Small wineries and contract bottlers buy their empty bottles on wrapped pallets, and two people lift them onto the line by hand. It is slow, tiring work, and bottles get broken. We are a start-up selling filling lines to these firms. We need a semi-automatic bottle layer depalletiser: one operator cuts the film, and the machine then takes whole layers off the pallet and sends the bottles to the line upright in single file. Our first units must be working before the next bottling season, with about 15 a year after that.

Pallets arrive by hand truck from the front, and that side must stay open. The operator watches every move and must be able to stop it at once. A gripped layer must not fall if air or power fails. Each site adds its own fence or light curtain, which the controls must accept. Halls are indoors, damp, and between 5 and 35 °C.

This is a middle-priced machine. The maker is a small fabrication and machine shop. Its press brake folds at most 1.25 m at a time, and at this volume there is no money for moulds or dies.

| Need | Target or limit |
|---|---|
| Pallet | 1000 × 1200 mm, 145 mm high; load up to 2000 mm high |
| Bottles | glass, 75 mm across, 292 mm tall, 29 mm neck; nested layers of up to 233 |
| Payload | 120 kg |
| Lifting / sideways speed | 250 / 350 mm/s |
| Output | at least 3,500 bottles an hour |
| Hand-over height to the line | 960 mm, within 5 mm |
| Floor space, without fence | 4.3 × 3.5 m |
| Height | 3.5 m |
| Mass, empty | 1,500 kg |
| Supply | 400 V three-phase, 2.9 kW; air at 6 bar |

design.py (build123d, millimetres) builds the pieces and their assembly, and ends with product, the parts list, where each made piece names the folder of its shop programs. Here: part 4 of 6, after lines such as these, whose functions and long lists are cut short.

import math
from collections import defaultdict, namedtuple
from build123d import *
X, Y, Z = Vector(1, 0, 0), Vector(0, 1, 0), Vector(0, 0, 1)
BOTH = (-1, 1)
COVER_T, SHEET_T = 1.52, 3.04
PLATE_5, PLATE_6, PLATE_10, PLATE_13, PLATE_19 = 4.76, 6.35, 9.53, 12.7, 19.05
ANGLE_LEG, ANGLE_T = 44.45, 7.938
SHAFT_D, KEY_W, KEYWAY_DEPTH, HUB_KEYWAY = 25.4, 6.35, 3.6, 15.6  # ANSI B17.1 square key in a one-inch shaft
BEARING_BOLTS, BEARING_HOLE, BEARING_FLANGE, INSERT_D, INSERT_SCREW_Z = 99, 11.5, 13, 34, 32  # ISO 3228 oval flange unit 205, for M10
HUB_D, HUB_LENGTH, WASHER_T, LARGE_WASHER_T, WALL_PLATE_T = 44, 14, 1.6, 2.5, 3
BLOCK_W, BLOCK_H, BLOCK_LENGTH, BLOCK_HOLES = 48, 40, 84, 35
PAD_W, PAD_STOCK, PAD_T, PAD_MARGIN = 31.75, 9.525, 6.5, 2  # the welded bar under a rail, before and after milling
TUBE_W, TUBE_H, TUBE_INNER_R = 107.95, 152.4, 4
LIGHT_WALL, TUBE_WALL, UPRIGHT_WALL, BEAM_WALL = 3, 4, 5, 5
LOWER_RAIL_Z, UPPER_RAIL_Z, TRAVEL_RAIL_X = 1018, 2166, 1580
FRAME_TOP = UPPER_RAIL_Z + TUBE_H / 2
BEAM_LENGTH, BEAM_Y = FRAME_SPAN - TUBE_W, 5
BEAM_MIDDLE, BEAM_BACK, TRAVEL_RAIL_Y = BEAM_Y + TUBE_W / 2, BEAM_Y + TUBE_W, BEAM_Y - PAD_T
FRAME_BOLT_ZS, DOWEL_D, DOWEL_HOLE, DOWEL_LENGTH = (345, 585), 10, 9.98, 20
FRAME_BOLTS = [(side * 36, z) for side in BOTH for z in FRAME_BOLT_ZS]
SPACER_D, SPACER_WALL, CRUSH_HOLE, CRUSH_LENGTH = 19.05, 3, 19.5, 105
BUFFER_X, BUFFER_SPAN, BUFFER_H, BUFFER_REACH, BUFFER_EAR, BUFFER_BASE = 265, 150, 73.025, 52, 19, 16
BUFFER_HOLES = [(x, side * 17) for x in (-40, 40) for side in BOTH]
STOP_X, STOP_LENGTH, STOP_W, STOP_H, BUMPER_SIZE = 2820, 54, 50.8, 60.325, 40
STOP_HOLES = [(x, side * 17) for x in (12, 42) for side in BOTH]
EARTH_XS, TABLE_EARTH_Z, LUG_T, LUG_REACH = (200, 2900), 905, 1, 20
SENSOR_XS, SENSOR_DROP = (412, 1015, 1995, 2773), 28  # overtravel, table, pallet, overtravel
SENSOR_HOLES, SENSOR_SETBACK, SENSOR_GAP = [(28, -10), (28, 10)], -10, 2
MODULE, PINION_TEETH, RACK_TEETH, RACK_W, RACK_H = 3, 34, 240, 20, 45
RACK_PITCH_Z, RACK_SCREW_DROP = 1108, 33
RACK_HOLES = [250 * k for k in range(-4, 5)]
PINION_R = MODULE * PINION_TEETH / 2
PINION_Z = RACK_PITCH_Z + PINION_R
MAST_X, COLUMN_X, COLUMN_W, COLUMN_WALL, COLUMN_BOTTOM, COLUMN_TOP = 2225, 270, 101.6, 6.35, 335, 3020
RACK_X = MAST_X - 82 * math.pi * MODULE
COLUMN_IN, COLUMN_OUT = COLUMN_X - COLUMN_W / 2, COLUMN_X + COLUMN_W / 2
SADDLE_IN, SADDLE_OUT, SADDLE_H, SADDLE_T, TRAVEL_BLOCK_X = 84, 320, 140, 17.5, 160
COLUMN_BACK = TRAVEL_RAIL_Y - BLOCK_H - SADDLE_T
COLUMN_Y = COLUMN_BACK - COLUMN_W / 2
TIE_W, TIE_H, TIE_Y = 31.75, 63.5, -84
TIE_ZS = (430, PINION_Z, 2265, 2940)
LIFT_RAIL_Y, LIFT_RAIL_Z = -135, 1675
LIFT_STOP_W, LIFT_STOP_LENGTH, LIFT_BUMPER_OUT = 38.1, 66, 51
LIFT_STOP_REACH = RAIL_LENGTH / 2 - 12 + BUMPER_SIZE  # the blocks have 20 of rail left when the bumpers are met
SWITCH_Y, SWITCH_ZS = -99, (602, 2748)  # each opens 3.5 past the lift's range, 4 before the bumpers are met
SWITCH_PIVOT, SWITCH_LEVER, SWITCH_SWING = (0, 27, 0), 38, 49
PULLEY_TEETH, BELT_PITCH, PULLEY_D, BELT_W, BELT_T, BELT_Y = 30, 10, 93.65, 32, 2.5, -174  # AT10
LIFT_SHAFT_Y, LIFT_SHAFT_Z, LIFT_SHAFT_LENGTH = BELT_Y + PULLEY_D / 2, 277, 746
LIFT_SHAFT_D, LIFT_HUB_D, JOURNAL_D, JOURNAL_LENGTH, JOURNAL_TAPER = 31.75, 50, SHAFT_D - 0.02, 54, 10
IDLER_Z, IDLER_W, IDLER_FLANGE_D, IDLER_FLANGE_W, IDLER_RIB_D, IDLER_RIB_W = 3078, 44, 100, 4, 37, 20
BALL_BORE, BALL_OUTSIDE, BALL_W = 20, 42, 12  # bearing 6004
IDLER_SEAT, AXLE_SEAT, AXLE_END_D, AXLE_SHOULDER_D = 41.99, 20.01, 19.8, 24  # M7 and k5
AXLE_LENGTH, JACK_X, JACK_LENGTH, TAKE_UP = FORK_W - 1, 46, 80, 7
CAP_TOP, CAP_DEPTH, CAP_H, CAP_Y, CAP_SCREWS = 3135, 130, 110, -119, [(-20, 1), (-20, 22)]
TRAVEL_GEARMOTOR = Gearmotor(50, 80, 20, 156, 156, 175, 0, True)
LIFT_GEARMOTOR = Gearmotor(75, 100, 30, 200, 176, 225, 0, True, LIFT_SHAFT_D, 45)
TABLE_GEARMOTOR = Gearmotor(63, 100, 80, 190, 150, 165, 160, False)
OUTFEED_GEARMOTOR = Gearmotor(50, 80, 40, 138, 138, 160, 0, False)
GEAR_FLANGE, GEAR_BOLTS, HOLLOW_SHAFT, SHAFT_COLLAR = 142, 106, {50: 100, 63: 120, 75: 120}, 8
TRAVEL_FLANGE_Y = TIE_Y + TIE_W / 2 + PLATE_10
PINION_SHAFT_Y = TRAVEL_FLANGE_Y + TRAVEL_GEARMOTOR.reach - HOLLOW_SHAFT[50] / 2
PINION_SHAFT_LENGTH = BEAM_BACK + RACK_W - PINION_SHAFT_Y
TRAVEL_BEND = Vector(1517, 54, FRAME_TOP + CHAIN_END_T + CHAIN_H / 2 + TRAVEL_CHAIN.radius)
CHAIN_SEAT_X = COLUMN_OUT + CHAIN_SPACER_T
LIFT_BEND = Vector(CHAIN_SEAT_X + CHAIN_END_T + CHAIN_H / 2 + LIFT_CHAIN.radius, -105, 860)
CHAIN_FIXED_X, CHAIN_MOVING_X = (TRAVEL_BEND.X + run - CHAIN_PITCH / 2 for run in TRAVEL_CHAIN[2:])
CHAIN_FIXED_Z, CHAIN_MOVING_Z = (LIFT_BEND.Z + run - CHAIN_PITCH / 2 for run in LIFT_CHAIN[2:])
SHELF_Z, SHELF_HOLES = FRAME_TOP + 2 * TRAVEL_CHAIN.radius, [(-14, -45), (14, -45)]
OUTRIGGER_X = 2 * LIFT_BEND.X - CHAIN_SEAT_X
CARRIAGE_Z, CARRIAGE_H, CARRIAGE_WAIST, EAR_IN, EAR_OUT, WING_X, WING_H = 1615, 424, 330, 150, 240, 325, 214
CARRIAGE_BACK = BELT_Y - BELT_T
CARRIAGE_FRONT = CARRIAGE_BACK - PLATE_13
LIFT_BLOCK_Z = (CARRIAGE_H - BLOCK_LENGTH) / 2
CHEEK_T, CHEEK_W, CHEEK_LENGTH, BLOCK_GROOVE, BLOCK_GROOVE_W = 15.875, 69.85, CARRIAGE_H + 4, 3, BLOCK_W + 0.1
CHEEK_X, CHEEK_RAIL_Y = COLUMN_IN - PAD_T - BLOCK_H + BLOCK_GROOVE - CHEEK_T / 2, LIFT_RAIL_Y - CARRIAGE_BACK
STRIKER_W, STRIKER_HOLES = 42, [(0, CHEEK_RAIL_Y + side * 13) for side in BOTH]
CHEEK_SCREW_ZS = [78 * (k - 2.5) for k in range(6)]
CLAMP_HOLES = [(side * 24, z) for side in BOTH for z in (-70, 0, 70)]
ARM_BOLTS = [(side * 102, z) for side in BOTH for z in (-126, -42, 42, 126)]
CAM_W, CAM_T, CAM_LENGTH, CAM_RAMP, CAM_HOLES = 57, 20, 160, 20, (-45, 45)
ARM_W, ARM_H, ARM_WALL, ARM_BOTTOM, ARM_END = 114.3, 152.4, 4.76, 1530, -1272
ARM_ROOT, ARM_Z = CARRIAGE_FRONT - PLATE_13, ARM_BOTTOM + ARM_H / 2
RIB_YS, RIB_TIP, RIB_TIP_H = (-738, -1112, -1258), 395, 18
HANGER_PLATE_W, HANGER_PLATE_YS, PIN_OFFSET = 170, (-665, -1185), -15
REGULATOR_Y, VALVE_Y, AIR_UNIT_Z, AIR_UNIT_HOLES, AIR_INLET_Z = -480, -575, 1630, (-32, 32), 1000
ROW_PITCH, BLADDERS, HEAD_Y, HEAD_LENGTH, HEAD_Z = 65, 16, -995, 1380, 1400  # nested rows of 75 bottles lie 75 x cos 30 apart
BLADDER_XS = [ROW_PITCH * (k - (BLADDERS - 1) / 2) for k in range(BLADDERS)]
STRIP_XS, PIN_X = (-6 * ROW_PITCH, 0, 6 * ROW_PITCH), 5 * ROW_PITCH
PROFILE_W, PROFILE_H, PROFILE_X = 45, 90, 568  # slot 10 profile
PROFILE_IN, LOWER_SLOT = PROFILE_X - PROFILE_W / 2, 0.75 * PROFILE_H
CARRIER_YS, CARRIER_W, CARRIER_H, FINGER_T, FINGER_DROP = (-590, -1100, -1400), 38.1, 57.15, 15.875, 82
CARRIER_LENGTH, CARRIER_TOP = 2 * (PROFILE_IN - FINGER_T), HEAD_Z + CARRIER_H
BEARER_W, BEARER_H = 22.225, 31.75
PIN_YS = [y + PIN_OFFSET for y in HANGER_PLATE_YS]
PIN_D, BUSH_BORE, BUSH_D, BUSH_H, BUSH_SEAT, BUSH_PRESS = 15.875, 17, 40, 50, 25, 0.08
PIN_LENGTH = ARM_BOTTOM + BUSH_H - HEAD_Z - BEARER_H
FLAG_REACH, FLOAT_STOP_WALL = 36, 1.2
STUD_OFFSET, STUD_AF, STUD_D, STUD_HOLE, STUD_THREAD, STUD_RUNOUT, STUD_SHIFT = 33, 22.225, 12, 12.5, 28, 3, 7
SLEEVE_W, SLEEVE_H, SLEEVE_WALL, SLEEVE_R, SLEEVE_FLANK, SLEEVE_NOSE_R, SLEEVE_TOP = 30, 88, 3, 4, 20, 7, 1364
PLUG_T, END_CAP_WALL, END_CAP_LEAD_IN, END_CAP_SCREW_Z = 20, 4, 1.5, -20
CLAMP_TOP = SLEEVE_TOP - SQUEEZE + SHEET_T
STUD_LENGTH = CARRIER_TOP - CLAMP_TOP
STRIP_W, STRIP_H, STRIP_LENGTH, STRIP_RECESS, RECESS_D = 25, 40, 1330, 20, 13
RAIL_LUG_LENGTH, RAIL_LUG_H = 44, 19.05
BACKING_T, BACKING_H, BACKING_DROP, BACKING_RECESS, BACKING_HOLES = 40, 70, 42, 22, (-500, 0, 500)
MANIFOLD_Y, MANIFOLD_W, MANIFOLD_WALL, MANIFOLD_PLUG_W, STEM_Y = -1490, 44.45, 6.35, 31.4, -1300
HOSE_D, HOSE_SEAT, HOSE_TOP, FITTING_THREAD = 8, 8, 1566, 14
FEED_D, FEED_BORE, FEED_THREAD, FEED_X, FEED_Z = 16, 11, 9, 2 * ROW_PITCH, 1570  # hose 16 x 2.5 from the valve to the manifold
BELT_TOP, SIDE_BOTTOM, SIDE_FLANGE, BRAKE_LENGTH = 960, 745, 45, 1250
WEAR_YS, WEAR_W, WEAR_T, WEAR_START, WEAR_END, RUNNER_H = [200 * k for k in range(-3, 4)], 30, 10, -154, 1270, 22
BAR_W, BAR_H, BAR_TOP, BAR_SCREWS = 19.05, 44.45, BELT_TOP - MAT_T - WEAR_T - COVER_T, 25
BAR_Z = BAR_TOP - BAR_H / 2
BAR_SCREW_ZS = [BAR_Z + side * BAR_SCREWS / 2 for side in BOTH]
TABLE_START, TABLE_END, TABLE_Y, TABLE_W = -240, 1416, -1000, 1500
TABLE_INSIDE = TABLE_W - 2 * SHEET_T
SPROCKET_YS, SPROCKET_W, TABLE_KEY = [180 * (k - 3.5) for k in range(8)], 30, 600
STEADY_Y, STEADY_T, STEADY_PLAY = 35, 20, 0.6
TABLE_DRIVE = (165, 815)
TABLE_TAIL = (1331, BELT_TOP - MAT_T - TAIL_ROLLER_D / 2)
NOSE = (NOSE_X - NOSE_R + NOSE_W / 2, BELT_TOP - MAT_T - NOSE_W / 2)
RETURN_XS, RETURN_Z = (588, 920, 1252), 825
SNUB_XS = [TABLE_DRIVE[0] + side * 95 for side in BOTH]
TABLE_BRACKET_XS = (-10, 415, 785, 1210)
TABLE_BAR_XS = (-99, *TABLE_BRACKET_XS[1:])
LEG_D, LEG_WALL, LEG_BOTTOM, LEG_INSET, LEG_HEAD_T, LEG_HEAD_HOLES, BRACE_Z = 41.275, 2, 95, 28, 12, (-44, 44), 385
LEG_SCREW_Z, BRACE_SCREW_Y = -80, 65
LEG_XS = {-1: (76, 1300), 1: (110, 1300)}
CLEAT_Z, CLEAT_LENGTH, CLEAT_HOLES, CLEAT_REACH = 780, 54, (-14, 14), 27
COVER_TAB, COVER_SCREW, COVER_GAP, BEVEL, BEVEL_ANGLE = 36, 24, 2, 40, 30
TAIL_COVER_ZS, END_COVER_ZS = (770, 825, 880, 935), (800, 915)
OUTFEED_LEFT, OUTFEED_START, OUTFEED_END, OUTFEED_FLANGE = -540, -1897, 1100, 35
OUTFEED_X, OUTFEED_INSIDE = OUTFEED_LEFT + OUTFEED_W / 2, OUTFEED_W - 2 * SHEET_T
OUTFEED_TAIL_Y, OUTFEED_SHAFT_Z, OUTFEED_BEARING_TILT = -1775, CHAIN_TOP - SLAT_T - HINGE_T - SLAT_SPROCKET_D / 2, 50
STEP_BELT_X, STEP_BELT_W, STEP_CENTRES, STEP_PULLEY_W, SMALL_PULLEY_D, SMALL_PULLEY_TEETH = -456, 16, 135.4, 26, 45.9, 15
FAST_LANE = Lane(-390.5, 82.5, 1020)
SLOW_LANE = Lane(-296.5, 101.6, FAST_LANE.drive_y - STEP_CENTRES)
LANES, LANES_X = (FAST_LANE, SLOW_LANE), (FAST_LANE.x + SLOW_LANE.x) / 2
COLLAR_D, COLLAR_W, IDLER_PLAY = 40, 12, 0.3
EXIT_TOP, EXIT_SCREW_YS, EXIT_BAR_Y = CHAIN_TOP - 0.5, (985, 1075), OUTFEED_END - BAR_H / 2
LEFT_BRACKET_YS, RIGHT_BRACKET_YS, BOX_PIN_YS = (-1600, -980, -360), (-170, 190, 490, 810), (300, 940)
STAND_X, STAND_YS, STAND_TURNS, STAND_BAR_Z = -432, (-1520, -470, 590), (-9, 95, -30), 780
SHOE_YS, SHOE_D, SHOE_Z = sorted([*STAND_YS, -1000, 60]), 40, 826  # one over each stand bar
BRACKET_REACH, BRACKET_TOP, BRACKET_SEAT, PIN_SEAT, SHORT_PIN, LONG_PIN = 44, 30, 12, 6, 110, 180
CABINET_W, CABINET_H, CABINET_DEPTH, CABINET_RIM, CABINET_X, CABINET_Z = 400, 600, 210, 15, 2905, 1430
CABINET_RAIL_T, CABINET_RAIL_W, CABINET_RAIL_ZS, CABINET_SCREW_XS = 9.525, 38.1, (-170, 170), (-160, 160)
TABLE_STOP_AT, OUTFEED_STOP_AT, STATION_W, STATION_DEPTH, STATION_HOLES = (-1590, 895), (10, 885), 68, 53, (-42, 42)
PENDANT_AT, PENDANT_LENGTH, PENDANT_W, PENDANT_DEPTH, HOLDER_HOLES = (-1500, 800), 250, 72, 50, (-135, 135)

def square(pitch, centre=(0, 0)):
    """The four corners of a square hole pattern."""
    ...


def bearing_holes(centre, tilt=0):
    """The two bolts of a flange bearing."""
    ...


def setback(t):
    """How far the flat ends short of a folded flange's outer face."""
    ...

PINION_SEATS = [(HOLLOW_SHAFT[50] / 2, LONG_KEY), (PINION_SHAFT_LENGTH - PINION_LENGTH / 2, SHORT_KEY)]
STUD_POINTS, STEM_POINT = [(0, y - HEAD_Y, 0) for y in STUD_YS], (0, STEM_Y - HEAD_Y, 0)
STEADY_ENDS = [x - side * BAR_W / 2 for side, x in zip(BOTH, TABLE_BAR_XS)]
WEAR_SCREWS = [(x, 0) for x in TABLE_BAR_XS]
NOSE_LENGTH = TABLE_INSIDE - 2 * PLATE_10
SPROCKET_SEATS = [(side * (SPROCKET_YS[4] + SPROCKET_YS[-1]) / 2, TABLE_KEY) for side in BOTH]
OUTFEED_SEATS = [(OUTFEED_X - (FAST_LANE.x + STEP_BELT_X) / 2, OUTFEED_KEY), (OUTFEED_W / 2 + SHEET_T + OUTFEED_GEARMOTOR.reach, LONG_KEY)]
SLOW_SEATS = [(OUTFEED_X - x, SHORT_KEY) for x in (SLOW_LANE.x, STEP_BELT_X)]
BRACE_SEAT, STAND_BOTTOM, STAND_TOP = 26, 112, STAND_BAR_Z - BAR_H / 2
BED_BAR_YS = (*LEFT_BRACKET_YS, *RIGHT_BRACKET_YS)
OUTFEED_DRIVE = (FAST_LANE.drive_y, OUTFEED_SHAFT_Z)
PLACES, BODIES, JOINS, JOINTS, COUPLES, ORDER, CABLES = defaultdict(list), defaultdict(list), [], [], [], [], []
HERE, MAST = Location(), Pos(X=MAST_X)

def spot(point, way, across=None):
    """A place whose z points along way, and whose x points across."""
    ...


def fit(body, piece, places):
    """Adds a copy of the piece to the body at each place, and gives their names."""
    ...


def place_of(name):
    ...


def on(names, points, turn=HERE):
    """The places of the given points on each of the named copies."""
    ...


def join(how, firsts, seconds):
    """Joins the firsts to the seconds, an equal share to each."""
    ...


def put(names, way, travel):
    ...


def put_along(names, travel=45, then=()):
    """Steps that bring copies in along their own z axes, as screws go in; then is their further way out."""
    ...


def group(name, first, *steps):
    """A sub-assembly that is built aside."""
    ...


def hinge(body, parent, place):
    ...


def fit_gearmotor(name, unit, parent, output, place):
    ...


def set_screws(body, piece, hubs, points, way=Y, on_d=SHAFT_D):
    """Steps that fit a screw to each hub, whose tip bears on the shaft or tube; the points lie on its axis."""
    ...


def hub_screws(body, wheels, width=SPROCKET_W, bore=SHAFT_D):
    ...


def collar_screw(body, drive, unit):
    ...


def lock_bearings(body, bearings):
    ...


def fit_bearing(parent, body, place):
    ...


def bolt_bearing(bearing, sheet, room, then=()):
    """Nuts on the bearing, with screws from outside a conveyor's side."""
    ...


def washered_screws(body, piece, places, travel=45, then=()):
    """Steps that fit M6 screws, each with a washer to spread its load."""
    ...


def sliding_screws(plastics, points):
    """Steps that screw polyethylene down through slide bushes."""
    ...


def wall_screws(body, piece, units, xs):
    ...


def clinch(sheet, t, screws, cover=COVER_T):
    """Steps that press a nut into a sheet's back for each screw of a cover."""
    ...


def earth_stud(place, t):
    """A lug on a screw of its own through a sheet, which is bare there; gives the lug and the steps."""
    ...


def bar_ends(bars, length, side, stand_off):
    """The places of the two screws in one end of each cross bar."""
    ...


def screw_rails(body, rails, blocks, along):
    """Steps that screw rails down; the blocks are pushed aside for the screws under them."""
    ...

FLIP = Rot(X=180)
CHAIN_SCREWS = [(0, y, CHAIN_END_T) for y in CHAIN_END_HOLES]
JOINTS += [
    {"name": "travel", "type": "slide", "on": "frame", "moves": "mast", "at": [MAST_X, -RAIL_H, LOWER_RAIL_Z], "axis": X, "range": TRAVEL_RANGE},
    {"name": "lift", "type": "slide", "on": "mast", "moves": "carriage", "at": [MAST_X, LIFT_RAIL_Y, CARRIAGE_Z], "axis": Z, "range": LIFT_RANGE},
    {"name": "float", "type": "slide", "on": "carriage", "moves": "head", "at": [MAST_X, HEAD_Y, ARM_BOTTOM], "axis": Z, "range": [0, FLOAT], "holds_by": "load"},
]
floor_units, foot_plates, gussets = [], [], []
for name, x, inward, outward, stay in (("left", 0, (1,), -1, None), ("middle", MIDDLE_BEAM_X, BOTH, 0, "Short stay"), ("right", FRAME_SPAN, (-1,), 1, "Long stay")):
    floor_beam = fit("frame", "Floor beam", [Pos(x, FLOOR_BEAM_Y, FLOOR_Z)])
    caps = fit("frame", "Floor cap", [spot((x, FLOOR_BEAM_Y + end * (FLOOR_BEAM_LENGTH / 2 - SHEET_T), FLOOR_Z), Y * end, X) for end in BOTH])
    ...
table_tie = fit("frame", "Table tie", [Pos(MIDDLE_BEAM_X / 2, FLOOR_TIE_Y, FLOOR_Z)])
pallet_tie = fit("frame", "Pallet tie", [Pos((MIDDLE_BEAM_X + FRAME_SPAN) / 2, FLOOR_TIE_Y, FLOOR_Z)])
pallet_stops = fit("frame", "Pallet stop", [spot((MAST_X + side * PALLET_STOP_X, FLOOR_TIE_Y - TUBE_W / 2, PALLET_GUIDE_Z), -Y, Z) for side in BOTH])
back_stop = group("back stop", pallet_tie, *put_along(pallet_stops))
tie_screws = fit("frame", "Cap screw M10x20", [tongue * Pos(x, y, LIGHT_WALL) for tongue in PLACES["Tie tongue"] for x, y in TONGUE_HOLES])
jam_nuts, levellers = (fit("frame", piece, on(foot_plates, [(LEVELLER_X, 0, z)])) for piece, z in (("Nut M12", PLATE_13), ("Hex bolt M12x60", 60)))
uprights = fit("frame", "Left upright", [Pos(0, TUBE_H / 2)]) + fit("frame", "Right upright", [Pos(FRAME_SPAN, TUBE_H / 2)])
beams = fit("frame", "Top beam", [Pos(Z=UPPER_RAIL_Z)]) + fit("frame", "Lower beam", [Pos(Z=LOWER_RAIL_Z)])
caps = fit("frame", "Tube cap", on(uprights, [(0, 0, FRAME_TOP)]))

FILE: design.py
rail_seats = [spot((TRAVEL_RAIL_X, TRAVEL_RAIL_Y, z), -Y, X) for z in (UPPER_RAIL_Z, LOWER_RAIL_Z)]
travel_pads = fit("frame", "Top pad", rail_seats[:1]) + fit("frame", "Lower pad", rail_seats[1:])
cabinet_rails = fit("frame", "Cabinet rail", [spot((CABINET_X, TUBE_H, CABINET_Z + z), Y, X) for z in CABINET_RAIL_ZS])
join("weld", beams * 2, uprights)
join("weld", caps, uprights)
join("weld", travel_pads, beams)
join("weld", cabinet_rails, uprights[1:])
portal = group("portal", uprights[:1], put(beams, X, 30), put(uprights[1:], X, 30), *put_along(caps + travel_pads + cabinet_rails))
# The portal is set against the left gusset and the right floor beam is pushed home; once it is plumb and bolted, the dowel holes are reamed.
gusset_faces = [place_of(gusset) * spot(X * side * PLATE_5 / 2, X * side, Y * side) for gusset, side in zip(gussets, BOTH)]
frame_bolts = fit("frame", "Hex bolt M12x140", [face * Pos(y, z) for face in gusset_faces for y, z in FRAME_BOLTS])
crush_tubes = fit("frame", "Crush tube", on(frame_bolts, [(0, 0, -PLATE_5 - UPRIGHT_WALL)], FLIP))
frame_nuts = fit("frame", "Lock nut M12", on(crush_tubes, [(0, 0, CRUSH_LENGTH)]))
dowels = fit("frame", "Dowel", [face * Pos(0, z, -PLATE_5 - DOWEL_LENGTH / 2) for face in gusset_faces for z in FRAME_BOLT_ZS])
join("press", dowels * 2, gussets + uprights)
travel_rails = fit("frame", "Guide rail", rail_seats)
travel_blocks = fit("mast", "Guide block", on(travel_rails, [(MAST_X - TRAVEL_RAIL_X + side * TRAVEL_BLOCK_X, 0, 0) for side in BOTH]))
rack = fit("frame", "Rack", [Pos(RACK_X, BEAM_BACK, RACK_PITCH_Z)])
ORDER += [
    {"put": floor_units[1]}, put(table_tie, -X, 90), put(floor_units[0], -X, 90), put(back_stop, X, 90),
    {"put": portal, "path": [X * 20, Z * 950]}, put(floor_units[2], X, 400), *put_along(tie_screws), *put_along(crush_tubes, 130),
    *put_along(frame_bolts, 160), *put_along(frame_nuts), *put_along(dowels), *put_along(jam_nuts), *put_along(levellers, 80),
    put(travel_rails + travel_blocks, -Y, 60), *screw_rails("frame", travel_rails, travel_blocks, X),
    put(rack, Y, 60), *washered_screws("frame", "Cap screw M6x30", on(rack, [(x, RACK_W, -RACK_SCREW_DROP) for x in RACK_HOLES], Rot(X=-90))),
]

# Travel stops and sensors; the sensors see the columns' backs
buffer_bracket = fit("frame", "Buffer bracket", [spot((BUFFER_X, BEAM_Y, UPPER_RAIL_Z), -Y, X)])
travel_stop = fit("frame", "Travel stop", [spot((STOP_X, BEAM_Y, UPPER_RAIL_Z), -Y, X)])
sensor_brackets = fit("frame", "Sensor bracket", [spot((x, SENSOR_SETBACK, LOWER_RAIL_Z - TUBE_H / 2), -X, Y) for x in SENSOR_XS])
sensors = fit("frame", "Proximity sensor", on(sensor_brackets, [(COLUMN_BACK + SENSOR_GAP - SENSOR_SETBACK, SENSOR_DROP, 0)], Rot(Y=-90)))
beam_lugs = fit("frame", "Earth lug", [spot((x, BEAM_MIDDLE, LOWER_RAIL_Z - TUBE_H / 2), -Z, Y * side) for x, side in zip(EARTH_XS, BOTH)])
ORDER += [*put_along(buffer_bracket + travel_stop), *put_along(fit("frame", "Cap screw M6x25", on(buffer_bracket, [(x, y, BUFFER_BASE) for x, y in BUFFER_HOLES]))),
          *put_along(fit("frame", "Cap screw M6x70", on(travel_stop, [(x, y, STOP_H) for x, y in STOP_HOLES])), 100),
          *put_along(fit("frame", "Buffer", on(buffer_bracket, [(BUFFER_SPAN / 2, 0, BUFFER_REACH)], Rot(Y=90))), 180),
          *put_along(fit("frame", "Bumper", on(travel_stop, [(0, 0, BUFFER_REACH)], Rot(Y=-90)))), put(sensor_brackets, -Z, 40),
          *put_along(fit("frame", "Cap screw M5x16", on(sensor_brackets, [(x, ANGLE_T, z) for x, z in SENSOR_HOLES], Rot(X=-90)))), put(sensors, Y, 80),
          *put_along(fit("frame", "Thin nut M12x1", on(sensor_brackets, [(0, SENSOR_DROP, 0)], Rot(Y=-90))), 60),
          *put_along(beam_lugs), *put_along(fit("frame", "Button screw M6x8", on(beam_lugs, [(0, 0, LUG_T)])))]

# Mast
columns = fit("mast", "Left column", [MAST * Pos(-COLUMN_X, COLUMN_Y)]) + fit("mast", "Right column", [MAST * Pos(COLUMN_X, COLUMN_Y)])
ties = fit("mast", "Mast tie", [MAST * Pos(0, TIE_Y, z) for z in TIE_ZS])
saddles = fit("mast", "Saddle", [MAST * spot((side * TRAVEL_BLOCK_X, COLUMN_BACK, z), Z * side, X * side) for side in BOTH for z in (UPPER_RAIL_Z, LOWER_RAIL_Z)])
bearing_cheeks = fit("mast", "Bearing cheek", [MAST * Pos(side * (COLUMN_OUT + PLATE_13 / 2), LIFT_SHAFT_Y, LIFT_SHAFT_Z) for side in BOTH])
idler_cheeks = fit("mast", "Idler cheek", on(columns, [(side * (COLUMN_W + PLATE_6) / 2, LIFT_SHAFT_Y - COLUMN_Y, IDLER_Z) for side in BOTH]))
torque_plate = fit("mast", "Torque plate", [MAST * Pos(-LIFT_GEARMOTOR.reach, LIFT_SHAFT_Y, LIFT_SHAFT_Z)])
travel_plate = fit("mast", "Travel plate", [MAST * Pos(0, TRAVEL_FLANGE_Y, PINION_Z)])
rail_seats = [MAST * spot((side * (COLUMN_IN - PAD_T), LIFT_RAIL_Y, LIFT_RAIL_Z), X * -side, Z) for side in BOTH]
lift_pads = fit("mast", "Lift pad", [seat * Rot(Z=turn) for seat, turn in zip(rail_seats, (0, 180))])
lift_stops = fit("mast", "Lift stop", [seat * Rot(Z=turn) * Pos(LIFT_STOP_REACH, 0, -PAD_T) for seat in rail_seats for turn in (0, 180)])
chain_spacer = fit("mast", "Chain spacer", [MAST * spot((COLUMN_OUT, LIFT_BEND.Y, CHAIN_FIXED_Z), X, Z)])
join("weld", chain_spacer, columns[1:])
for welded in (ties * 2, saddles, bearing_cheeks, idler_cheeks, lift_pads, lift_stops):
    join("weld", welded, columns)
join("weld", torque_plate + travel_plate, ties[:2])

lift_axis = MAST * spot((0, LIFT_SHAFT_Y, LIFT_SHAFT_Z), X, Z)
lift_shaft = fit("lift shaft", "Lift shaft", [lift_axis])
lift_drive = fit_gearmotor("Lift", LIFT_GEARMOTOR, "mast", "lift shaft", lift_axis * Pos(Z=-LIFT_GEARMOTOR.reach))
pulleys = fit("lift shaft", "Lift pulley", [lift_axis * Pos(Z=side * COLUMN_X) for side in BOTH])
lift_bearings = [fit_bearing("mast", "lift shaft", place_of(cheek) * spot(X * side * PLATE_13 / 2, X * side, Y)) for side, cheek in zip(BOTH, bearing_cheeks)]
key_rise = [((LIFT_SHAFT_D - SHAFT_D) / 2, 0, 0)]
lift_unit = group("lift drive", lift_shaft, put(fit("lift shaft", "Long key", on(lift_shaft, key_rise)), Z, 20), put(lift_drive.parts, X, 500),
                  put(fit("lift shaft", "Short key", on(pulleys, key_rise)), Z, 20), put(pulleys[:1], -X, 150), put(pulleys[1:], X, 150),
                  *hub_screws("lift shaft", pulleys, IDLER_W, LIFT_SHAFT_D), *collar_screw("lift shaft", lift_drive, LIFT_GEARMOTOR))

travel_drive = fit_gearmotor("Travel", TRAVEL_GEARMOTOR, "mast", "pinion", MAST * spot((0, TRAVEL_FLANGE_Y, PINION_Z), Y, X))
pinion_shaft = fit("pinion", "Pinion shaft", [MAST * spot((0, PINION_SHAFT_Y, PINION_Z), Y, X)])
pinion = fit("pinion", "Pinion", on(pinion_shaft, [(0, 0, PINION_SHAFT_LENGTH)]))
pinion_keys = [fit("pinion", key, on(pinion_shaft, [(0, 0, middle)]))[0] for key, (middle, _) in zip(("Long key", "Short key"), PINION_SEATS)]
washers = fit("pinion", "End washer", on(pinion_shaft, [(0, 0, 0)], FLIP) + on(pinion, [(0, 0, 0)]))
travel_unit = group("travel drive", pinion_shaft, put(pinion_keys, X, 20), put(travel_drive.parts, -Y, 130), put(pinion, Y, 60),
                    *put_along(washers), *put_along(fit("pinion", "Cap screw M8x16", on(washers, [(0, 0, PLATE_5)])), 60))
COUPLES.append({"follows": "pinion", "drive": "travel", "ratio": math.degrees(1 / PINION_R), "between": pinion + rack})

idler_units, idlers, jack_screws = [], [], []
for side, body in zip(BOTH, ("left idler", "right idler")):
    middle = MAST * spot((side * COLUMN_X, LIFT_SHAFT_Y, IDLER_Z), X, Z)
    axle, idler = fit("mast", "Idler axle", [middle]), fit(body, "Idler", [middle])
    seats = [middle * Pos(Z=end * (IDLER_RIB_W + BALL_W) / 2 - BALL_W / 2) for end in BOTH]
    inner, outer = fit("mast", "Bearing inner ring", seats), fit(body, "Bearing outer ring", seats)
    join("press", inner, axle)
    join("press", outer, idler)
    hinge(body, "mast", middle)
    idler_units += group(body, idler, put([inner[0], outer[0]], -X, 30), put(axle, X, 100), put([inner[1], outer[1]], X, 70))
    idlers += idler
    jack_screws += fit("mast", "Hex bolt M8x80", on(axle, [(COLUMN_TOP + JACK_LENGTH - IDLER_Z, 0, end * JACK_X) for end in BOTH], Rot(Y=90)))
jack_nuts = fit("mast", "Nut M8", on(jack_screws, [(0, 0, IDLER_Z + AXLE_END_D / 2 - COLUMN_TOP - JACK_LENGTH)]))
column_caps = fit("mast", "Column cap", [MAST * spot((side * COLUMN_X, CAP_Y, CAP_TOP), -Z, -X) for side in BOTH])
cap_screws = fit("mast", "Button screw M6x8", [place_of(cheek) * spot((side * (PLATE_6 / 2 + COVER_T), y, z), X * side)
                                              for cheek, side in zip(idler_cheeks, BOTH * 2) for y, z in CAP_SCREWS])

lift_rails = fit("mast", "Guide rail", rail_seats)
lift_blocks = fit("carriage", "Guide block", on(lift_rails, [(CARRIAGE_Z - LIFT_RAIL_Z + up * LIFT_BLOCK_Z, 0, 0) for up in BOTH]))
belts = fit("mast", "Lift belt", [MAST * Pos(side * COLUMN_X, LIFT_SHAFT_Y, LIFT_SHAFT_Z) for side in BOTH])
switches = [fit("mast", f"{name} limit switch", [MAST * spot((-COLUMN_OUT, SWITCH_Y, z), -X, Y * side)])[0] for name, z, side in zip(("Lower", "Upper"), SWITCH_ZS, BOTH)]
levers = {}
for switch, name, side in zip(switches, ("Lower", "Upper"), BOTH):
    body, pivot = f"{name.lower()} lever", on([switch], [SWITCH_PIVOT])[0].position
    levers[body] = fit(body, f"{name} switch lever", [spot(pivot, -X, -Y)])[0]
    JOINTS.append({"name": body, "type": "hinge", "on": "mast", "moves": body, "at": pivot, "axis": X * -side, "range": [0, SWITCH_SWING]})
mast = group(
    "mast", columns[:1], put(ties, X, 30), put(columns[1:], X, 30), put(saddles, Y, 30), put(travel_plate, Y, 40), put(torque_plate, -Z, 120),
    put(bearing_cheeks, -Z, 120), put(idler_cheeks, Z, 40), *put_along(lift_pads + chain_spacer), put(lift_stops, -Y, 100),
    put(lift_rails + lift_blocks, -Y, 100), *screw_rails("mast", lift_rails, lift_blocks, Z),
    *put_along(fit("mast", "Bumper", on(lift_stops, [(0, 0, LIFT_BUMPER_OUT)], Rot(Y=-90)))),
    put(lift_unit, -Z, 300), put(lift_bearings[0], -X, 60), put(lift_bearings[1], X, 60), *lock_bearings("lift shaft", lift_bearings),
    *put_along(fit("mast", "Cap screw M10x25", on([b[0] for b in lift_bearings], [(x, y, BEARING_FLANGE) for x, y in bearing_holes((0, 0))]))),
    put(travel_unit, Y, 60),
    *put_along(fit("mast", "Cap screw M10x25", on(lift_drive.gearbox + travel_drive.gearbox, [(x, y, -PLATE_10) for x, y in square(GEAR_BOLTS)], FLIP))),
    put(idler_units[:1], Z, 100), put(idler_units[1:], Z, 100), *put_along(jack_nuts), *put_along(jack_screws, 100), {"put": belts, "in_place": "threaded"},
    put(column_caps, Z, 130), *put_along(cap_screws),
    *put_along([*switches, *levers.values()]), *put_along(fit("mast", "Cap screw M4x30", on(switches, [(-10, 0, 24), (10, 0, 24)]))))
ORDER += [{"put": mast, "path": [Z * 12, Y * -900]},
          *put_along(fit("mast", "Rail screw M6x25", on(travel_blocks, [(x, y, BLOCK_H + SADDLE_T) for x, y in square(BLOCK_HOLES)])))]

# Carriage and arm
carriage_plate = fit("carriage", "Carriage plate", [MAST * Pos(0, CARRIAGE_BACK, CARRIAGE_Z)])
cheeks = fit("carriage", "Carriage cheek", [place_of(carriage_plate[0]) * spot(X * side * CHEEK_X, Z * side, X * side) for side in BOTH])
strikers = fit("carriage", "Striker", [place_of(cheek) * spot(Z * up * CHEEK_LENGTH / 2, Z * up, X * up) for cheek in cheeks for up in BOTH])
outrigger = fit("carriage", "Outrigger", [MAST * Pos(OUTRIGGER_X, CARRIAGE_FRONT - PLATE_5, CHAIN_MOVING_Z)])
join("weld", outrigger, carriage_plate)
carriage = group("carriage", carriage_plate, put(outrigger, X, 40))
belt_clamps = fit("carriage", "Belt clamp", [MAST * Pos(side * COLUMN_X, BELT_Y, CARRIAGE_Z) for side in BOTH])
cam = fit("carriage", "Switch cam", [MAST * Pos(-WING_X, CARRIAGE_FRONT - 2, CARRIAGE_Z)])
COUPLES.append({"follows": "lift shaft", "drive": "lift", "ratio": -360 / (PULLEY_TEETH * BELT_PITCH), "between": [pulleys[0], belt_clamps[0]], "belt": belts[0]})
COUPLES += [{"follows": body, "drive": "lift shaft", "between": [idler, pulley], "belt": belt}
            for body, idler, pulley, belt in zip(("left idler", "right idler"), idlers, pulleys, belts)]

root_plate = fit("carriage", "Root plate", [MAST * Pos(0, CARRIAGE_FRONT, CARRIAGE_Z)])
arm_beam = fit("carriage", "Arm beam", [MAST * Pos(0, ARM_ROOT, ARM_Z)])
arm_cap = fit("carriage", "Arm cap", [MAST * Pos(0, ARM_END, ARM_Z)])
root_webs = fit("carriage", "Root web", on(arm_beam, [(side * (ARM_W + PLATE_6) / 2, 0, 0) for side in BOTH]))
ribs = fit("carriage", "Arm rib", [MAST * spot((0, y, ARM_BOTTOM), Z, X * side) for y in RIB_YS for side in BOTH])
hanger_plates = fit("carriage", "Hanger plate", [MAST * Pos(0, y, ARM_BOTTOM) for y in HANGER_PLATE_YS])
join("weld", root_plate + arm_cap + root_webs + ribs + hanger_plates, arm_beam)
join("weld", root_webs, root_plate)
join("weld", ribs, hanger_plates + hanger_plates[1:])
bushes = fit("carriage", "Float bush", on(hanger_plates, [(side * PIN_X, PIN_OFFSET, 0) for side in BOTH]))
join("press", bushes, hanger_plates)
circlips = fit("carriage", "Circlip", on(bushes, [(0, 0, -PLATE_6)], FLIP))
join("snap", circlips, bushes)
float_sensors = fit("carriage", "Proximity sensor", on(bushes, [(0, FLAG_REACH, BUSH_H - SENSOR_GAP)]))
air_units = [fit("carriage", piece, [MAST * spot((-ARM_W / 2, y, AIR_UNIT_Z), -X, -Y)])[0] for piece, y in (("Filter regulator", REGULATOR_Y), ("Grip valve", VALVE_Y))]
junction = fit("carriage", "Junction box", [MAST * spot((ARM_W / 2, VALVE_Y, AIR_UNIT_Z), X, Y)])
arm = group("arm", arm_beam, put(root_plate, Y, 30), put(arm_cap, -Y, 30), put(root_webs, Z, 330), put(ribs, Z, 170), put(hanger_plates, -Z, 30),
            *put_along(bushes), *put_along(circlips), *put_along(float_sensors), *put_along(fit("carriage", "Thin nut M12x1", on(bushes, [(0, FLAG_REACH, 0)])), 60),
            *put_along(air_units + junction), *put_along(wall_screws("carriage", "Button screw M5x10", air_units + junction, AIR_UNIT_HOLES)))
# The cheeks go onto the ball blocks first; the plate's wide holes then take them as they stand, so that the blocks aren't strained.
ORDER += [put(cheeks[:1], X, 60), put(cheeks[1:], -X, 60),
          *put_along(fit("carriage", "Rail screw M6x20", on(lift_blocks, [(x, y, BLOCK_H + CHEEK_T - BLOCK_GROOVE) for x, y in square(BLOCK_HOLES)]))),
          *put_along(strikers), *put_along(fit("carriage", "Countersunk screw M5x16", on(strikers, [(x, y, PLATE_6) for x, y in STRIKER_HOLES]))),
          put(carriage, -Y, 150), *washered_screws("carriage", "Rail screw M6x25", on(cheeks, [(0, -PLATE_13, z) for z in CHEEK_SCREW_ZS], Rot(X=90))),
          put(belt_clamps[:1], -X, 100), put(belt_clamps[1:], X, 100),
          *put_along(fit("carriage", "Cap screw M6x25", on(belt_clamps, [(x, CARRIAGE_FRONT - BELT_Y, z) for x, z in CLAMP_HOLES], Rot(X=90)))),
          put(cam, -X, 30), *washered_screws("carriage", "Cap screw M6x30", on(carriage_plate, [(-WING_X - CAM_T, -PLATE_13 / 2, z) for z in CAM_HOLES], Rot(Y=-90))),
          put(arm, -Y, 60), *put_along(fit("carriage", "Cap screw M12x25", on(root_plate, [(x, -PLATE_13, z) for x, z in ARM_BOLTS], Rot(X=90))))]

# Head
carriers = fit("head", "Carrier bar", [MAST * Pos(0, y, HEAD_Z + CARRIER_H / 2) for y in CARRIER_YS])
carrier_ends = fit("head", "Carrier end", [MAST * spot((side * CARRIER_LENGTH / 2, y, HEAD_Z), X * side, Y * side) for y in CARRIER_YS for side in BOTH])
bearers = [name for piece, y in zip(("Long bearer", "Short bearer"), PIN_YS) for name in fit("head", piece, [MAST * Pos(side * PIN_X, y, HEAD_Z) for side in BOTH])]
rail_lugs = fit("head", "Rail lug", [MAST * spot((side * PROFILE_IN, y, HEAD_Z), Z, X * side) for y in CARRIER_YS for side in BOTH])
join("weld", carrier_ends, carriers)
join("weld", rail_lugs, carrier_ends)
join("weld", bearers, carriers[:2])
join("weld", bearers, carriers[1:])
pitch_racks = fit("head", "Pitch rack", on(carriers, [(0, 0, CARRIER_H / 2)]))
strips = fit("head", "Stop strip", [MAST * Pos(x, HEAD_Y, HEAD_Z) for x in STRIP_XS])
rack_sleeves = fit("head", "Rack sleeve", on(strips, [(0, y - HEAD_Y, STRIP_RECESS - STRIP_H) for y in CARRIER_YS]))
stud_washers = fit("head", "Washer M12", on(pitch_racks, [(x, STUD_OFFSET, PLATE_10) for x in BLADDER_XS]))

bladders, bladder_fittings = [], []
for k, x in enumerate(BLADDER_XS):
    sleeve = fit("head", "Bladder sleeve", [MAST * Pos(x, HEAD_Y, SLEEVE_TOP)])
    core = fit("head", "Bladder core", on(sleeve, [(0, 0, -SLEEVE_WALL)]))
    clamp_strip = fit("head", "Clamp strip", [MAST * Pos(x, HEAD_Y, CLAMP_TOP)])
    ends = [place_of(sleeve[0]) * spot(Y * end * HEAD_LENGTH / 2, Z, X * end) for end in BOTH]
    plugs, caps = fit("head", "Bladder plug", ends), fit("head", "Bladder cap", ends)
    studs = fit("head", "Hanger stud", on(clamp_strip, STUD_POINTS, Pos(Z=STUD_LENGTH / 2)))  # set with thread sealant
    bladder_fittings += fit("head", "Push fitting", on(clamp_strip, [STEM_POINT]))
    join("glue", plugs, sleeve)  # sealant
    bladders += group(f"bladder {k + 1}", sleeve, put(core, -Y, HEAD_LENGTH + 20), put(clamp_strip, Z, 30), put(studs + bladder_fittings[-1:], Z, 45),
                      *[put([name], Y * end, 45) for name, end in zip(plugs + caps, BOTH * 2)],
                      *washered_screws("head", "Button screw M6x16", on(caps, [(0, END_CAP_WALL, END_CAP_SCREW_Z)], Rot(X=-90))))

rail_units, backings = [], []
for name, side in zip(("left", "right"), BOTH):
    side_rail = fit("head", "Side rail", [MAST * Pos(side * PROFILE_X, HEAD_Y, HEAD_Z - PROFILE_H / 2)])
    inner_slot = [MAST * spot((side * PROFILE_IN, y, HEAD_Z - LOWER_SLOT), X * -side, Z) for y in (HEAD_Y, *CARRIER_YS)]
    backings += fit("head", "Backing strip", inner_slot[:1])
    slot_nuts = (fit("head", "Slot nut M8", [MAST * Pos(side * PROFILE_X, y, HEAD_Z) for y in (*CARRIER_YS, MANIFOLD_Y)] + inner_slot[1:])
                 + fit("head", "Slot nut M6", on(backings[-1:], [(0, y, 0) for y in BACKING_HOLES])))
    rail_units += group(f"{name} side rail", side_rail, put(slot_nuts, -Y, HEAD_LENGTH))

manifold = fit("head", "Manifold", [MAST * Pos(0, MANIFOLD_Y, HEAD_Z + MANIFOLD_W / 2)])
manifold_plugs = fit("head", "Manifold plug", on(manifold, [(side * PROFILE_X, 0, 0) for side in BOTH]))
manifold_fittings = fit("head", "Push fitting", on(manifold, [(x, 0, MANIFOLD_W / 2) for x in BLADDER_XS]))
manifold_fittings += fit("head", "Feed fitting", on(manifold, [(FEED_X, 0, MANIFOLD_W / 2)]))
join("glue", manifold_plugs, manifold)  # sealant; the fixing screws pin them
manifold_unit = group("manifold", manifold, put(manifold_plugs[:1], -X, 60), put(manifold_plugs[1:], X, 60), *put_along(manifold_fittings))
hoses = fit("head", "Hose loop", on(manifold_fittings[:BLADDERS], [(0, 0, HOSE_SEAT)]))
join("press", hoses * 2, manifold_fittings[:BLADDERS] + bladder_fittings)  # the fittings' collets grip them, and let go when pushed
pins = fit("head", "Float pin", on(bearers, [(0, 0, BEARER_H)]))
float_stops = fit("head", "Float stop", on(pins, [(0, 0, 0)]))
join("rests", float_stops, bearers)
collars = fit("head", "Float flag", on(pins, [(0, 0, PIN_LENGTH)]))
pin_washers = fit("head", "End washer", on(bearers, [(0, 0, 0)], FLIP))
head = group(
    "head", carriers[1:2], put(bearers, -Z, 40), put(carriers[::2], Z, 40), *put_along(carrier_ends), put(rail_lugs, -Z, 40), put(pitch_racks, Z, 30),
    put(strips, -Z, 30), put(rack_sleeves, -Z, 120), *washered_screws("head", "Cap screw M6x100", on(rack_sleeves, [(0, 0, 0)], FLIP), 130),
    *put_along(fit("head", "Lock nut M6", on(pitch_racks, [(x, 0, PLATE_10) for x in STRIP_XS]))),
    *put_along(pins + pin_washers), *put_along(fit("head", "Cap screw M8x55", on(pin_washers, [(0, 0, PLATE_5)])), 70), *put_along(float_stops, 170),
    put(rail_units, -Z, 130), *put_along(fit("head", "Cap screw M8x25", on(carrier_ends, [(0, -LOWER_SLOT, 0)], FLIP))),
    *put_along(fit("head", "Cap screw M8x30", on(rail_lugs, [(PROFILE_W / 2, 0, RAIL_LUG_H)]))), *put_along(backings),
    *washered_screws("head", "Cap screw M6x30", on(backings, [(0, y, BACKING_T - BACKING_RECESS) for y in BACKING_HOLES]), 60, [Z * -100]),
    put(bladders, -Z, 220), *put_along(stud_washers), *put_along(fit("head", "Lock nut M12", on(stud_washers, [(0, 0, LARGE_WASHER_T)]))),
    put(manifold_unit, Z, 80), *put_along(fit("head", "Cap screw M8x55", on(manifold_plugs, [(0, 0, MANIFOLD_W / 2)])), 70), *put_along(hoses, 120))
ORDER += [put(head, -Z, 150), *put_along(collars), *put_along(fit("head", "Cap screw M8x16", on(collars, [(0, 0, PLATE_5)])))]

shelf = fit("mast", "Chain shelf", [Pos(CHAIN_MOVING_X, COLUMN_BACK, SHELF_Z)])
chain_ends = {
    "frame": fit("frame", "Travel chain end", [Pos(CHAIN_FIXED_X, TRAVEL_BEND.Y, FRAME_TOP)]),
    "mast": fit("mast", "Travel chain end", [Pos(CHAIN_MOVING_X, TRAVEL_BEND.Y, SHELF_Z)])
    + fit("mast", "Lift chain end", [MAST * spot((CHAIN_SEAT_X, LIFT_BEND.Y, CHAIN_FIXED_Z), X, Z)]),
    "carriage": fit("carriage", "Lift chain end", [MAST * spot((OUTRIGGER_X, LIFT_BEND.Y, CHAIN_MOVING_Z), -X, Z)]),
}
ORDER += [put(shelf, Y, 40), *put_along(fit("mast", "Button screw M6x16", on(shelf, [(x, PLATE_5, z) for x, z in SHELF_HOLES], Rot(X=-90))))]
for body, ends in chain_ends.items():
    ORDER += put_along(ends) + put_along(fit(body, "Countersunk screw M5x10", on(ends, CHAIN_SCREWS)))
ORDER += [put(fit("mast", "Travel energy chain", [spot(TRAVEL_BEND, -Y, X)]), -X, 60),
          {"put": fit("mast", "Lift energy chain", [MAST * spot(LIFT_BEND, Y, Z)]), "path": [Z * -300, Y * -1800]}]

# Table
table_sides = fit("frame", "Table front", [Pos(Y=TABLE_Y - TABLE_W / 2)]) + fit("frame", "Table back", [Pos(Y=TABLE_Y + TABLE_W / 2)])
table_bars = fit("frame", "Table bar", [Pos(x, TABLE_Y, BAR_Z) * Rot(Z=90) for x in TABLE_BAR_XS])
runners, wear_strips = (fit("frame", piece, [Pos(0, TABLE_Y + y, BAR_TOP + COVER_T) for y in WEAR_YS]) for piece in ("Deck runner", "Wear strip"))
nose_tube = fit("frame", "Nose tube", [Pos(NOSE[0], TABLE_Y, NOSE[1]) * Rot(Z=90)])
nose_ends = fit("frame", "Nose end", [place_of(nose_tube[0]) * spot(X * side * NOSE_LENGTH / 2, X * side, Z) for side in BOTH])
join("weld", nose_ends, nose_tube)
nose = group("nose", nose_tube, *put_along(nose_ends))
mat = fit("frame", "Mat belt", [Pos(Y=TABLE_Y)])
table_drive = fit_gearmotor("Table", TABLE_GEARMOTOR, "frame", "table", spot((TABLE_DRIVE[0], TABLE_Y - TABLE_W / 2, TABLE_DRIVE[1]), -Y, X))

steady = fit("frame", "Shaft steady", [Pos(Y=TABLE_Y + STEADY_Y)])
steady_screws = fit("frame", "Cap screw M8x40", [spot((x + side * BAR_W, TABLE_Y + STEADY_Y, z), X * side) for side, x in zip(BOTH, STEADY_ENDS) for z in BAR_SCREW_ZS])
shaft = fit("table", "Table drive shaft", [spot((TABLE_DRIVE[0], TABLE_Y, TABLE_DRIVE[1]), -Y, X)])
# The two middle sprockets are locked and track the mat; the others slide on their keys as its width changes with the warmth.
mat_sprockets = fit("table", "Mat sprocket", on(shaft, [(0, 0, y) for y in SPROCKET_YS]))
table_bearings = [fit_bearing("frame", "table", spot((TABLE_DRIVE[0], TABLE_Y + side * TABLE_INSIDE / 2, TABLE_DRIVE[1]), Y * -side, X)) for side in BOTH]
table_shaft = group("table shaft", shaft, put(steady, Y, TABLE_W / 2), put(fit("table", "Table key", on(shaft, [(0, 0, middle) for middle, _ in SPROCKET_SEATS])), X, 20),
                    put(mat_sprockets[:4], Y, TABLE_W), put(mat_sprockets[4:], -Y, TABLE_W), *hub_screws("table", mat_sprockets[3:5]),
                    put(table_bearings[0], -Y, 220), put(table_bearings[1], Y, 60), *lock_bearings("table", table_bearings))

rollers = []
for body, piece, (x, z) in [("table tail", "Tail roller", TABLE_TAIL), *[(f"roller {k + 1}", "Roller", (x, RETURN_Z)) for k, x in enumerate((*SNUB_XS, *RETURN_XS))]]:
    axis = spot((x, TABLE_Y, z), -Y)
    rollers += fit("frame", f"{piece} axle", [axis]) + fit(body, piece, [axis])
    hinge(body, "frame", axis)
    COUPLES.append({"follows": body, "drive": "table", "between": [rollers[-1], mat_sprockets[3]], "belt": mat[0], "crossed": z == RETURN_Z})

table_brackets = fit("frame", "Guide bracket", [Pos(x, TABLE_Y - TABLE_W / 2, BELT_TOP) for x in TABLE_BRACKET_XS])
posts = fit("frame", "Guide post", [Pos(x, TABLE_Y + TABLE_W / 2) for x in TABLE_BRACKET_XS])
BRACKET_SCREWS = [(0, -BRACKET_SEAT, z - BELT_TOP) for z in BAR_SCREW_ZS]

legs, feet, leg_screws = {}, [], []
for side in BOTH:
    for end, x in enumerate(LEG_XS[side]):
        floor = spot((x, TABLE_Y + side * (TABLE_W / 2 - LEG_INSET), 0), Z, X * -side)
        tube, insert = (fit("frame", piece, [floor * Pos(Z=LEG_BOTTOM)]) for piece in ("Table leg", "Tube insert"))
        collar = fit("frame", "Brace joint" if end else "Leg collar", [floor * Pos(Z=BRACE_Z)])
        support = fit("frame", "Support head", [floor * Pos(Z=SIDE_BOTTOM)])
        foot = fit("frame", "Table foot", [floor]) + fit("frame", "Table foot stem", [floor])
        join("press", insert, tube)
        legs[side, end] = group(f"table leg {len(legs) + 1}", tube, put(collar, -Z, 360), put(support, Z, 110), put(insert, -Z, 50), put(foot, -Z, 60),
                                *set_screws("frame", "Set screw M8x10", collar, [(0, 0, 0)], X, LEG_D),
                                *set_screws("frame", "Cap screw M8x16", support, [(0, 0, LEG_SCREW_Z)], -Y, LEG_D))
        leg_screws += fit("frame", "Cap screw M8x25", on(support, [(x, 0, -LEG_HEAD_T) for x in LEG_HEAD_HOLES], FLIP))
        feet += foot[:1]
brace = fit("frame", "Leg brace", [PLACES["Brace joint"][0] * spot(Y * BRACE_SEAT, Y)])
trestle = group("trestle", brace, put(legs[-1, 1], -Y, 80), put(legs[1, 1], Y, 80),
                *set_screws("frame", "Set screw M8x10", ["Brace joint-1", "Brace joint-2"], [(0, BRACE_SCREW_Y, 0)], X, LEG_D))
cleats = fit("frame", "Cleat", [spot((TABLE_START, TABLE_Y + side * TABLE_INSIDE / 2, CLEAT_Z), Z * -side, X) for side in BOTH])
table_screws = fit("frame", "Button screw M8x16", [place for side in BOTH for place in bar_ends(table_bars[:1] + nose_tube, TABLE_INSIDE, side, SHEET_T)]
                   + [place_of(axle) * turn * Pos(Z=TABLE_W / 2) for axle in rollers[::2] for turn in (HERE, FLIP)]
                   + on(cleats, [(CLEAT_REACH, -SHEET_T, z) for z in CLEAT_HOLES], Rot(X=90)))
tail_cover = fit("frame", "Tail cover", [Pos(TABLE_END + setback(COVER_T), TABLE_Y) * Rot(Z=90)])
stop_place, pendant_place = (spot((TABLE_END + setback(COVER_T), y, z), X, Y) for y, z in (TABLE_STOP_AT, PENDANT_AT))
table_stop, pendant, holder = fit("frame", "Stop station", [stop_place]), fit("frame", "Pendant", [pendant_place]), fit("frame", "Pendant holder", [pendant_place])
control_screws = wall_screws("frame", "Button screw M5x8", table_stop, STATION_HOLES) + wall_screws("frame", "Button screw M5x8", holder, HOLDER_HOLES)
tail_unit = group("tail cover", tail_cover, *clinch(tail_cover, COVER_T, control_screws, WALL_PLATE_T), *put_along(table_stop + pendant + holder), *put_along(control_screws))


def cover_screws(cover, span, zs):
    """The screws in each of a conveyor cover's two tabs."""
    return [fit("frame", "Button screw M5x8", on(cover, [(side * (span / 2 + COVER_T), COVER_SCREW, z) for z in zs], Rot(Y=90 * side))) for side in BOTH]


front_screws, back_screws = cover_screws(tail_cover, TABLE_W, TAIL_COVER_ZS)
table_lug, table_earthing = earth_stud(spot((EARTH_XS[0], TABLE_Y + TABLE_W / 2, TABLE_EARTH_Z), Y, -Z), SHEET_T)
table_front = group("table front", table_sides[:1], *clinch(table_sides[:1], SHEET_T, front_screws))
table = group(
    "table", table_sides[1:], *clinch(table_sides[1:], SHEET_T, back_screws), *table_earthing, put(table_bars, -Y, 60), put(table_shaft, -Y, TABLE_W),
    *put_along(steady_screws), put(nose, -Y, 60), put(rollers, -Y, 60), put(table_front, -Y, 220), put(cleats, -X, 60),
    *put_along(table_screws), put(table_brackets, -Y, 30), put(posts, Y, 30),
    *put_along(fit("frame", "Cap screw M8x30", on(table_brackets, BRACKET_SCREWS, Rot(X=90))), 90),
    *put_along(fit("frame", "Button screw M8x25", on(posts, [(0, PLATE_6, z) for z in BAR_SCREW_ZS], Rot(X=-90)))),
    *put_along(fit("frame", "Lock nut M8", [spot((TABLE_BRACKET_XS[0], TABLE_Y + side * TABLE_INSIDE / 2, z), Y * -side) for side in BOTH for z in BAR_SCREW_ZS])),
    *[step for bearing in table_bearings for step in bolt_bearing(bearing, SHEET_T, 45)],
    put(fit("table", "Long key", on(table_drive.wheel, [(0, 0, TABLE_GEARMOTOR.reach)])), X, 20), put(table_drive.parts, -Y, 180),
    *put_along(fit("frame", "Cap screw M10x20", on(table_drive.gearbox, [(x, y, -SHEET_T) for x, y in square(GEAR_BOLTS)], FLIP)), 65, [Z * -300]),
    *collar_screw("table", table_drive, TABLE_GEARMOTOR), put(legs[-1, 0] + legs[1, 0] + trestle, -Z, 30), *put_along(leg_screws, 130, [Y * 100, Z * -700]),
    *put_along(fit("frame", "Lock nut M8", on(leg_screws, [(0, 0, -LEG_HEAD_T - SHEET_T)], FLIP)), 14),
    put(runners, Z, 60), put(wear_strips, Z, 40), *sliding_screws(wear_strips, WEAR_SCREWS),
    {"put": mat, "in_place": "threaded"}, put(tail_unit, X, 90), *put_along(front_screws + back_screws))
ORDER.append({"put": table, "path": [Z * 100, Y * -1500]})

# Outfeed, built onto the table's end
inner_side, outer_side = fit("frame", "Outfeed inner side", [Pos(X=TABLE_START)]), fit("frame", "Outfeed outer side", [Pos(X=OUTFEED_LEFT)])
bed_bars = fit("frame", "Bed bar", [Pos(OUTFEED_X, y, BAR_Z) for y in BED_BAR_YS])
stand_bars = fit("frame", "Stand bar", [Pos(OUTFEED_X, y, STAND_BAR_Z) for y in STAND_YS])
exit_bar = fit("frame", "Bed bar", [Pos(OUTFEED_X, EXIT_BAR_Y, STAND_BAR_Z) * Rot(X=-90)])
shoes = fit("frame", "Return shoe", [Pos(OUTFEED_X, y, SHOE_Z) for y in SHOE_YS])
left_brackets = fit("frame", "Guide bracket", [Pos(OUTFEED_LEFT, y, BELT_TOP) * Rot(Z=-90) for y in LEFT_BRACKET_YS])
right_brackets = fit("frame", "Guide bracket", [Pos(TABLE_START, y, BELT_TOP) * Rot(Z=90) for y in RIGHT_BRACKET_YS])
box_back = fit("frame", "Box back", [Pos(X=OUTFEED_LEFT)])
slat_chains = fit("frame", "Slat chain", [Pos(X=FAST_LANE.x)]) + fit("frame", "Wide slat chain", [Pos(X=SLOW_LANE.x)])
outfeed_drive = fit_gearmotor("Outfeed", OUTFEED_GEARMOTOR, "frame", "outfeed", spot((OUTFEED_LEFT - SHEET_T, *OUTFEED_DRIVE), -X, Z))

# The table gives one row at a time to the slow chain. The funnel leads it over to the fast one, which draws bottles that are abreast apart.
outfeed_shafts, outer_bolting, inner_bolting, slat_sprockets, step_pulleys = [], [], [], [], []
for lane, body, piece, pulley, key, seats in ((FAST_LANE, "outfeed", "Outfeed drive shaft", "Small pulley", "Outfeed key", OUTFEED_SEATS[:1]),
                                              (SLOW_LANE, "slow lane", "Slow shaft", "Large pulley", "Short key", SLOW_SEATS)):
    shaft = fit(body, piece, [spot((OUTFEED_X, lane.drive_y, OUTFEED_SHAFT_Z), -X, Z)])
    slat_sprockets += fit(body, "Slat sprocket", on(shaft, [(0, 0, OUTFEED_X - lane.x)]))
    step_pulleys += fit(body, pulley, on(shaft, [(0, 0, OUTFEED_X - STEP_BELT_X)]))
    bearings = [fit_bearing("frame", body, spot((OUTFEED_X + side * OUTFEED_INSIDE / 2, lane.drive_y, OUTFEED_SHAFT_Z), X * -side, Y.rotate(Axis.X, OUTFEED_BEARING_TILT)))
                for side in BOTH]
    outfeed_shafts += group(f"{body} shaft", shaft, put(fit(body, key, on(shaft, [(0, 0, middle) for middle, _ in seats])), Z, 20),
                            put(slat_sprockets[-1:], X, 200), put(step_pulleys[-1:], -X, 250),
                            *hub_screws(body, slat_sprockets[-1:]), *hub_screws(body, step_pulleys[-1:], STEP_PULLEY_W),
                            put(bearings[0], -X, 190), put(bearings[1], X, 60), *lock_bearings(body, bearings))
    outer_bolting += bolt_bearing(bearings[0], 2 * SHEET_T, 22, [(0, -20, -300)])
    inner_bolting += bolt_bearing(bearings[1], SHEET_T, 12, [(0, -15, 13), Z * 200])
step_belt = fit("frame", "Step belt", [Pos(STEP_BELT_X, 0, OUTFEED_SHAFT_Z)])
hinge("slow lane", "frame", PLACES["Slow shaft"][0])
COUPLES.append({"follows": "slow lane", "drive": "outfeed", "between": step_pulleys[::-1], "belt": step_belt[0]})

tail_shaft = fit("frame", "Outfeed tail shaft", [spot((OUTFEED_X, OUTFEED_TAIL_Y, OUTFEED_SHAFT_Z), -X, Z)])
tail_steps = []
for lane, body, drive, sprocket, chain in zip(LANES, ("outfeed tail", "slow tail"), ("outfeed", "slow lane"), slat_sprockets, slat_chains):
    idler = fit(body, "Slat idler", on(tail_shaft, [(0, 0, OUTFEED_X - lane.x)]))
    rings = fit("frame", "Shaft collar", on(idler, [(0, 0, -side * ((SPROCKET_W + COLLAR_W) / 2 + IDLER_PLAY)) for side in BOTH]))
    tail_steps += [put([name], X, 200) for name in (rings[0], *idler, rings[1])] + set_screws("frame", "Set screw M6x6", rings, [(0, 0, 0)])
    hinge(body, "frame", place_of(idler[0]))
    COUPLES.append({"follows": body, "drive": drive, "between": [*idler, sprocket], "belt": chain})
outfeed_tail = group("outfeed tail shaft", tail_shaft, *tail_steps)

stands, stand_screws = [], []
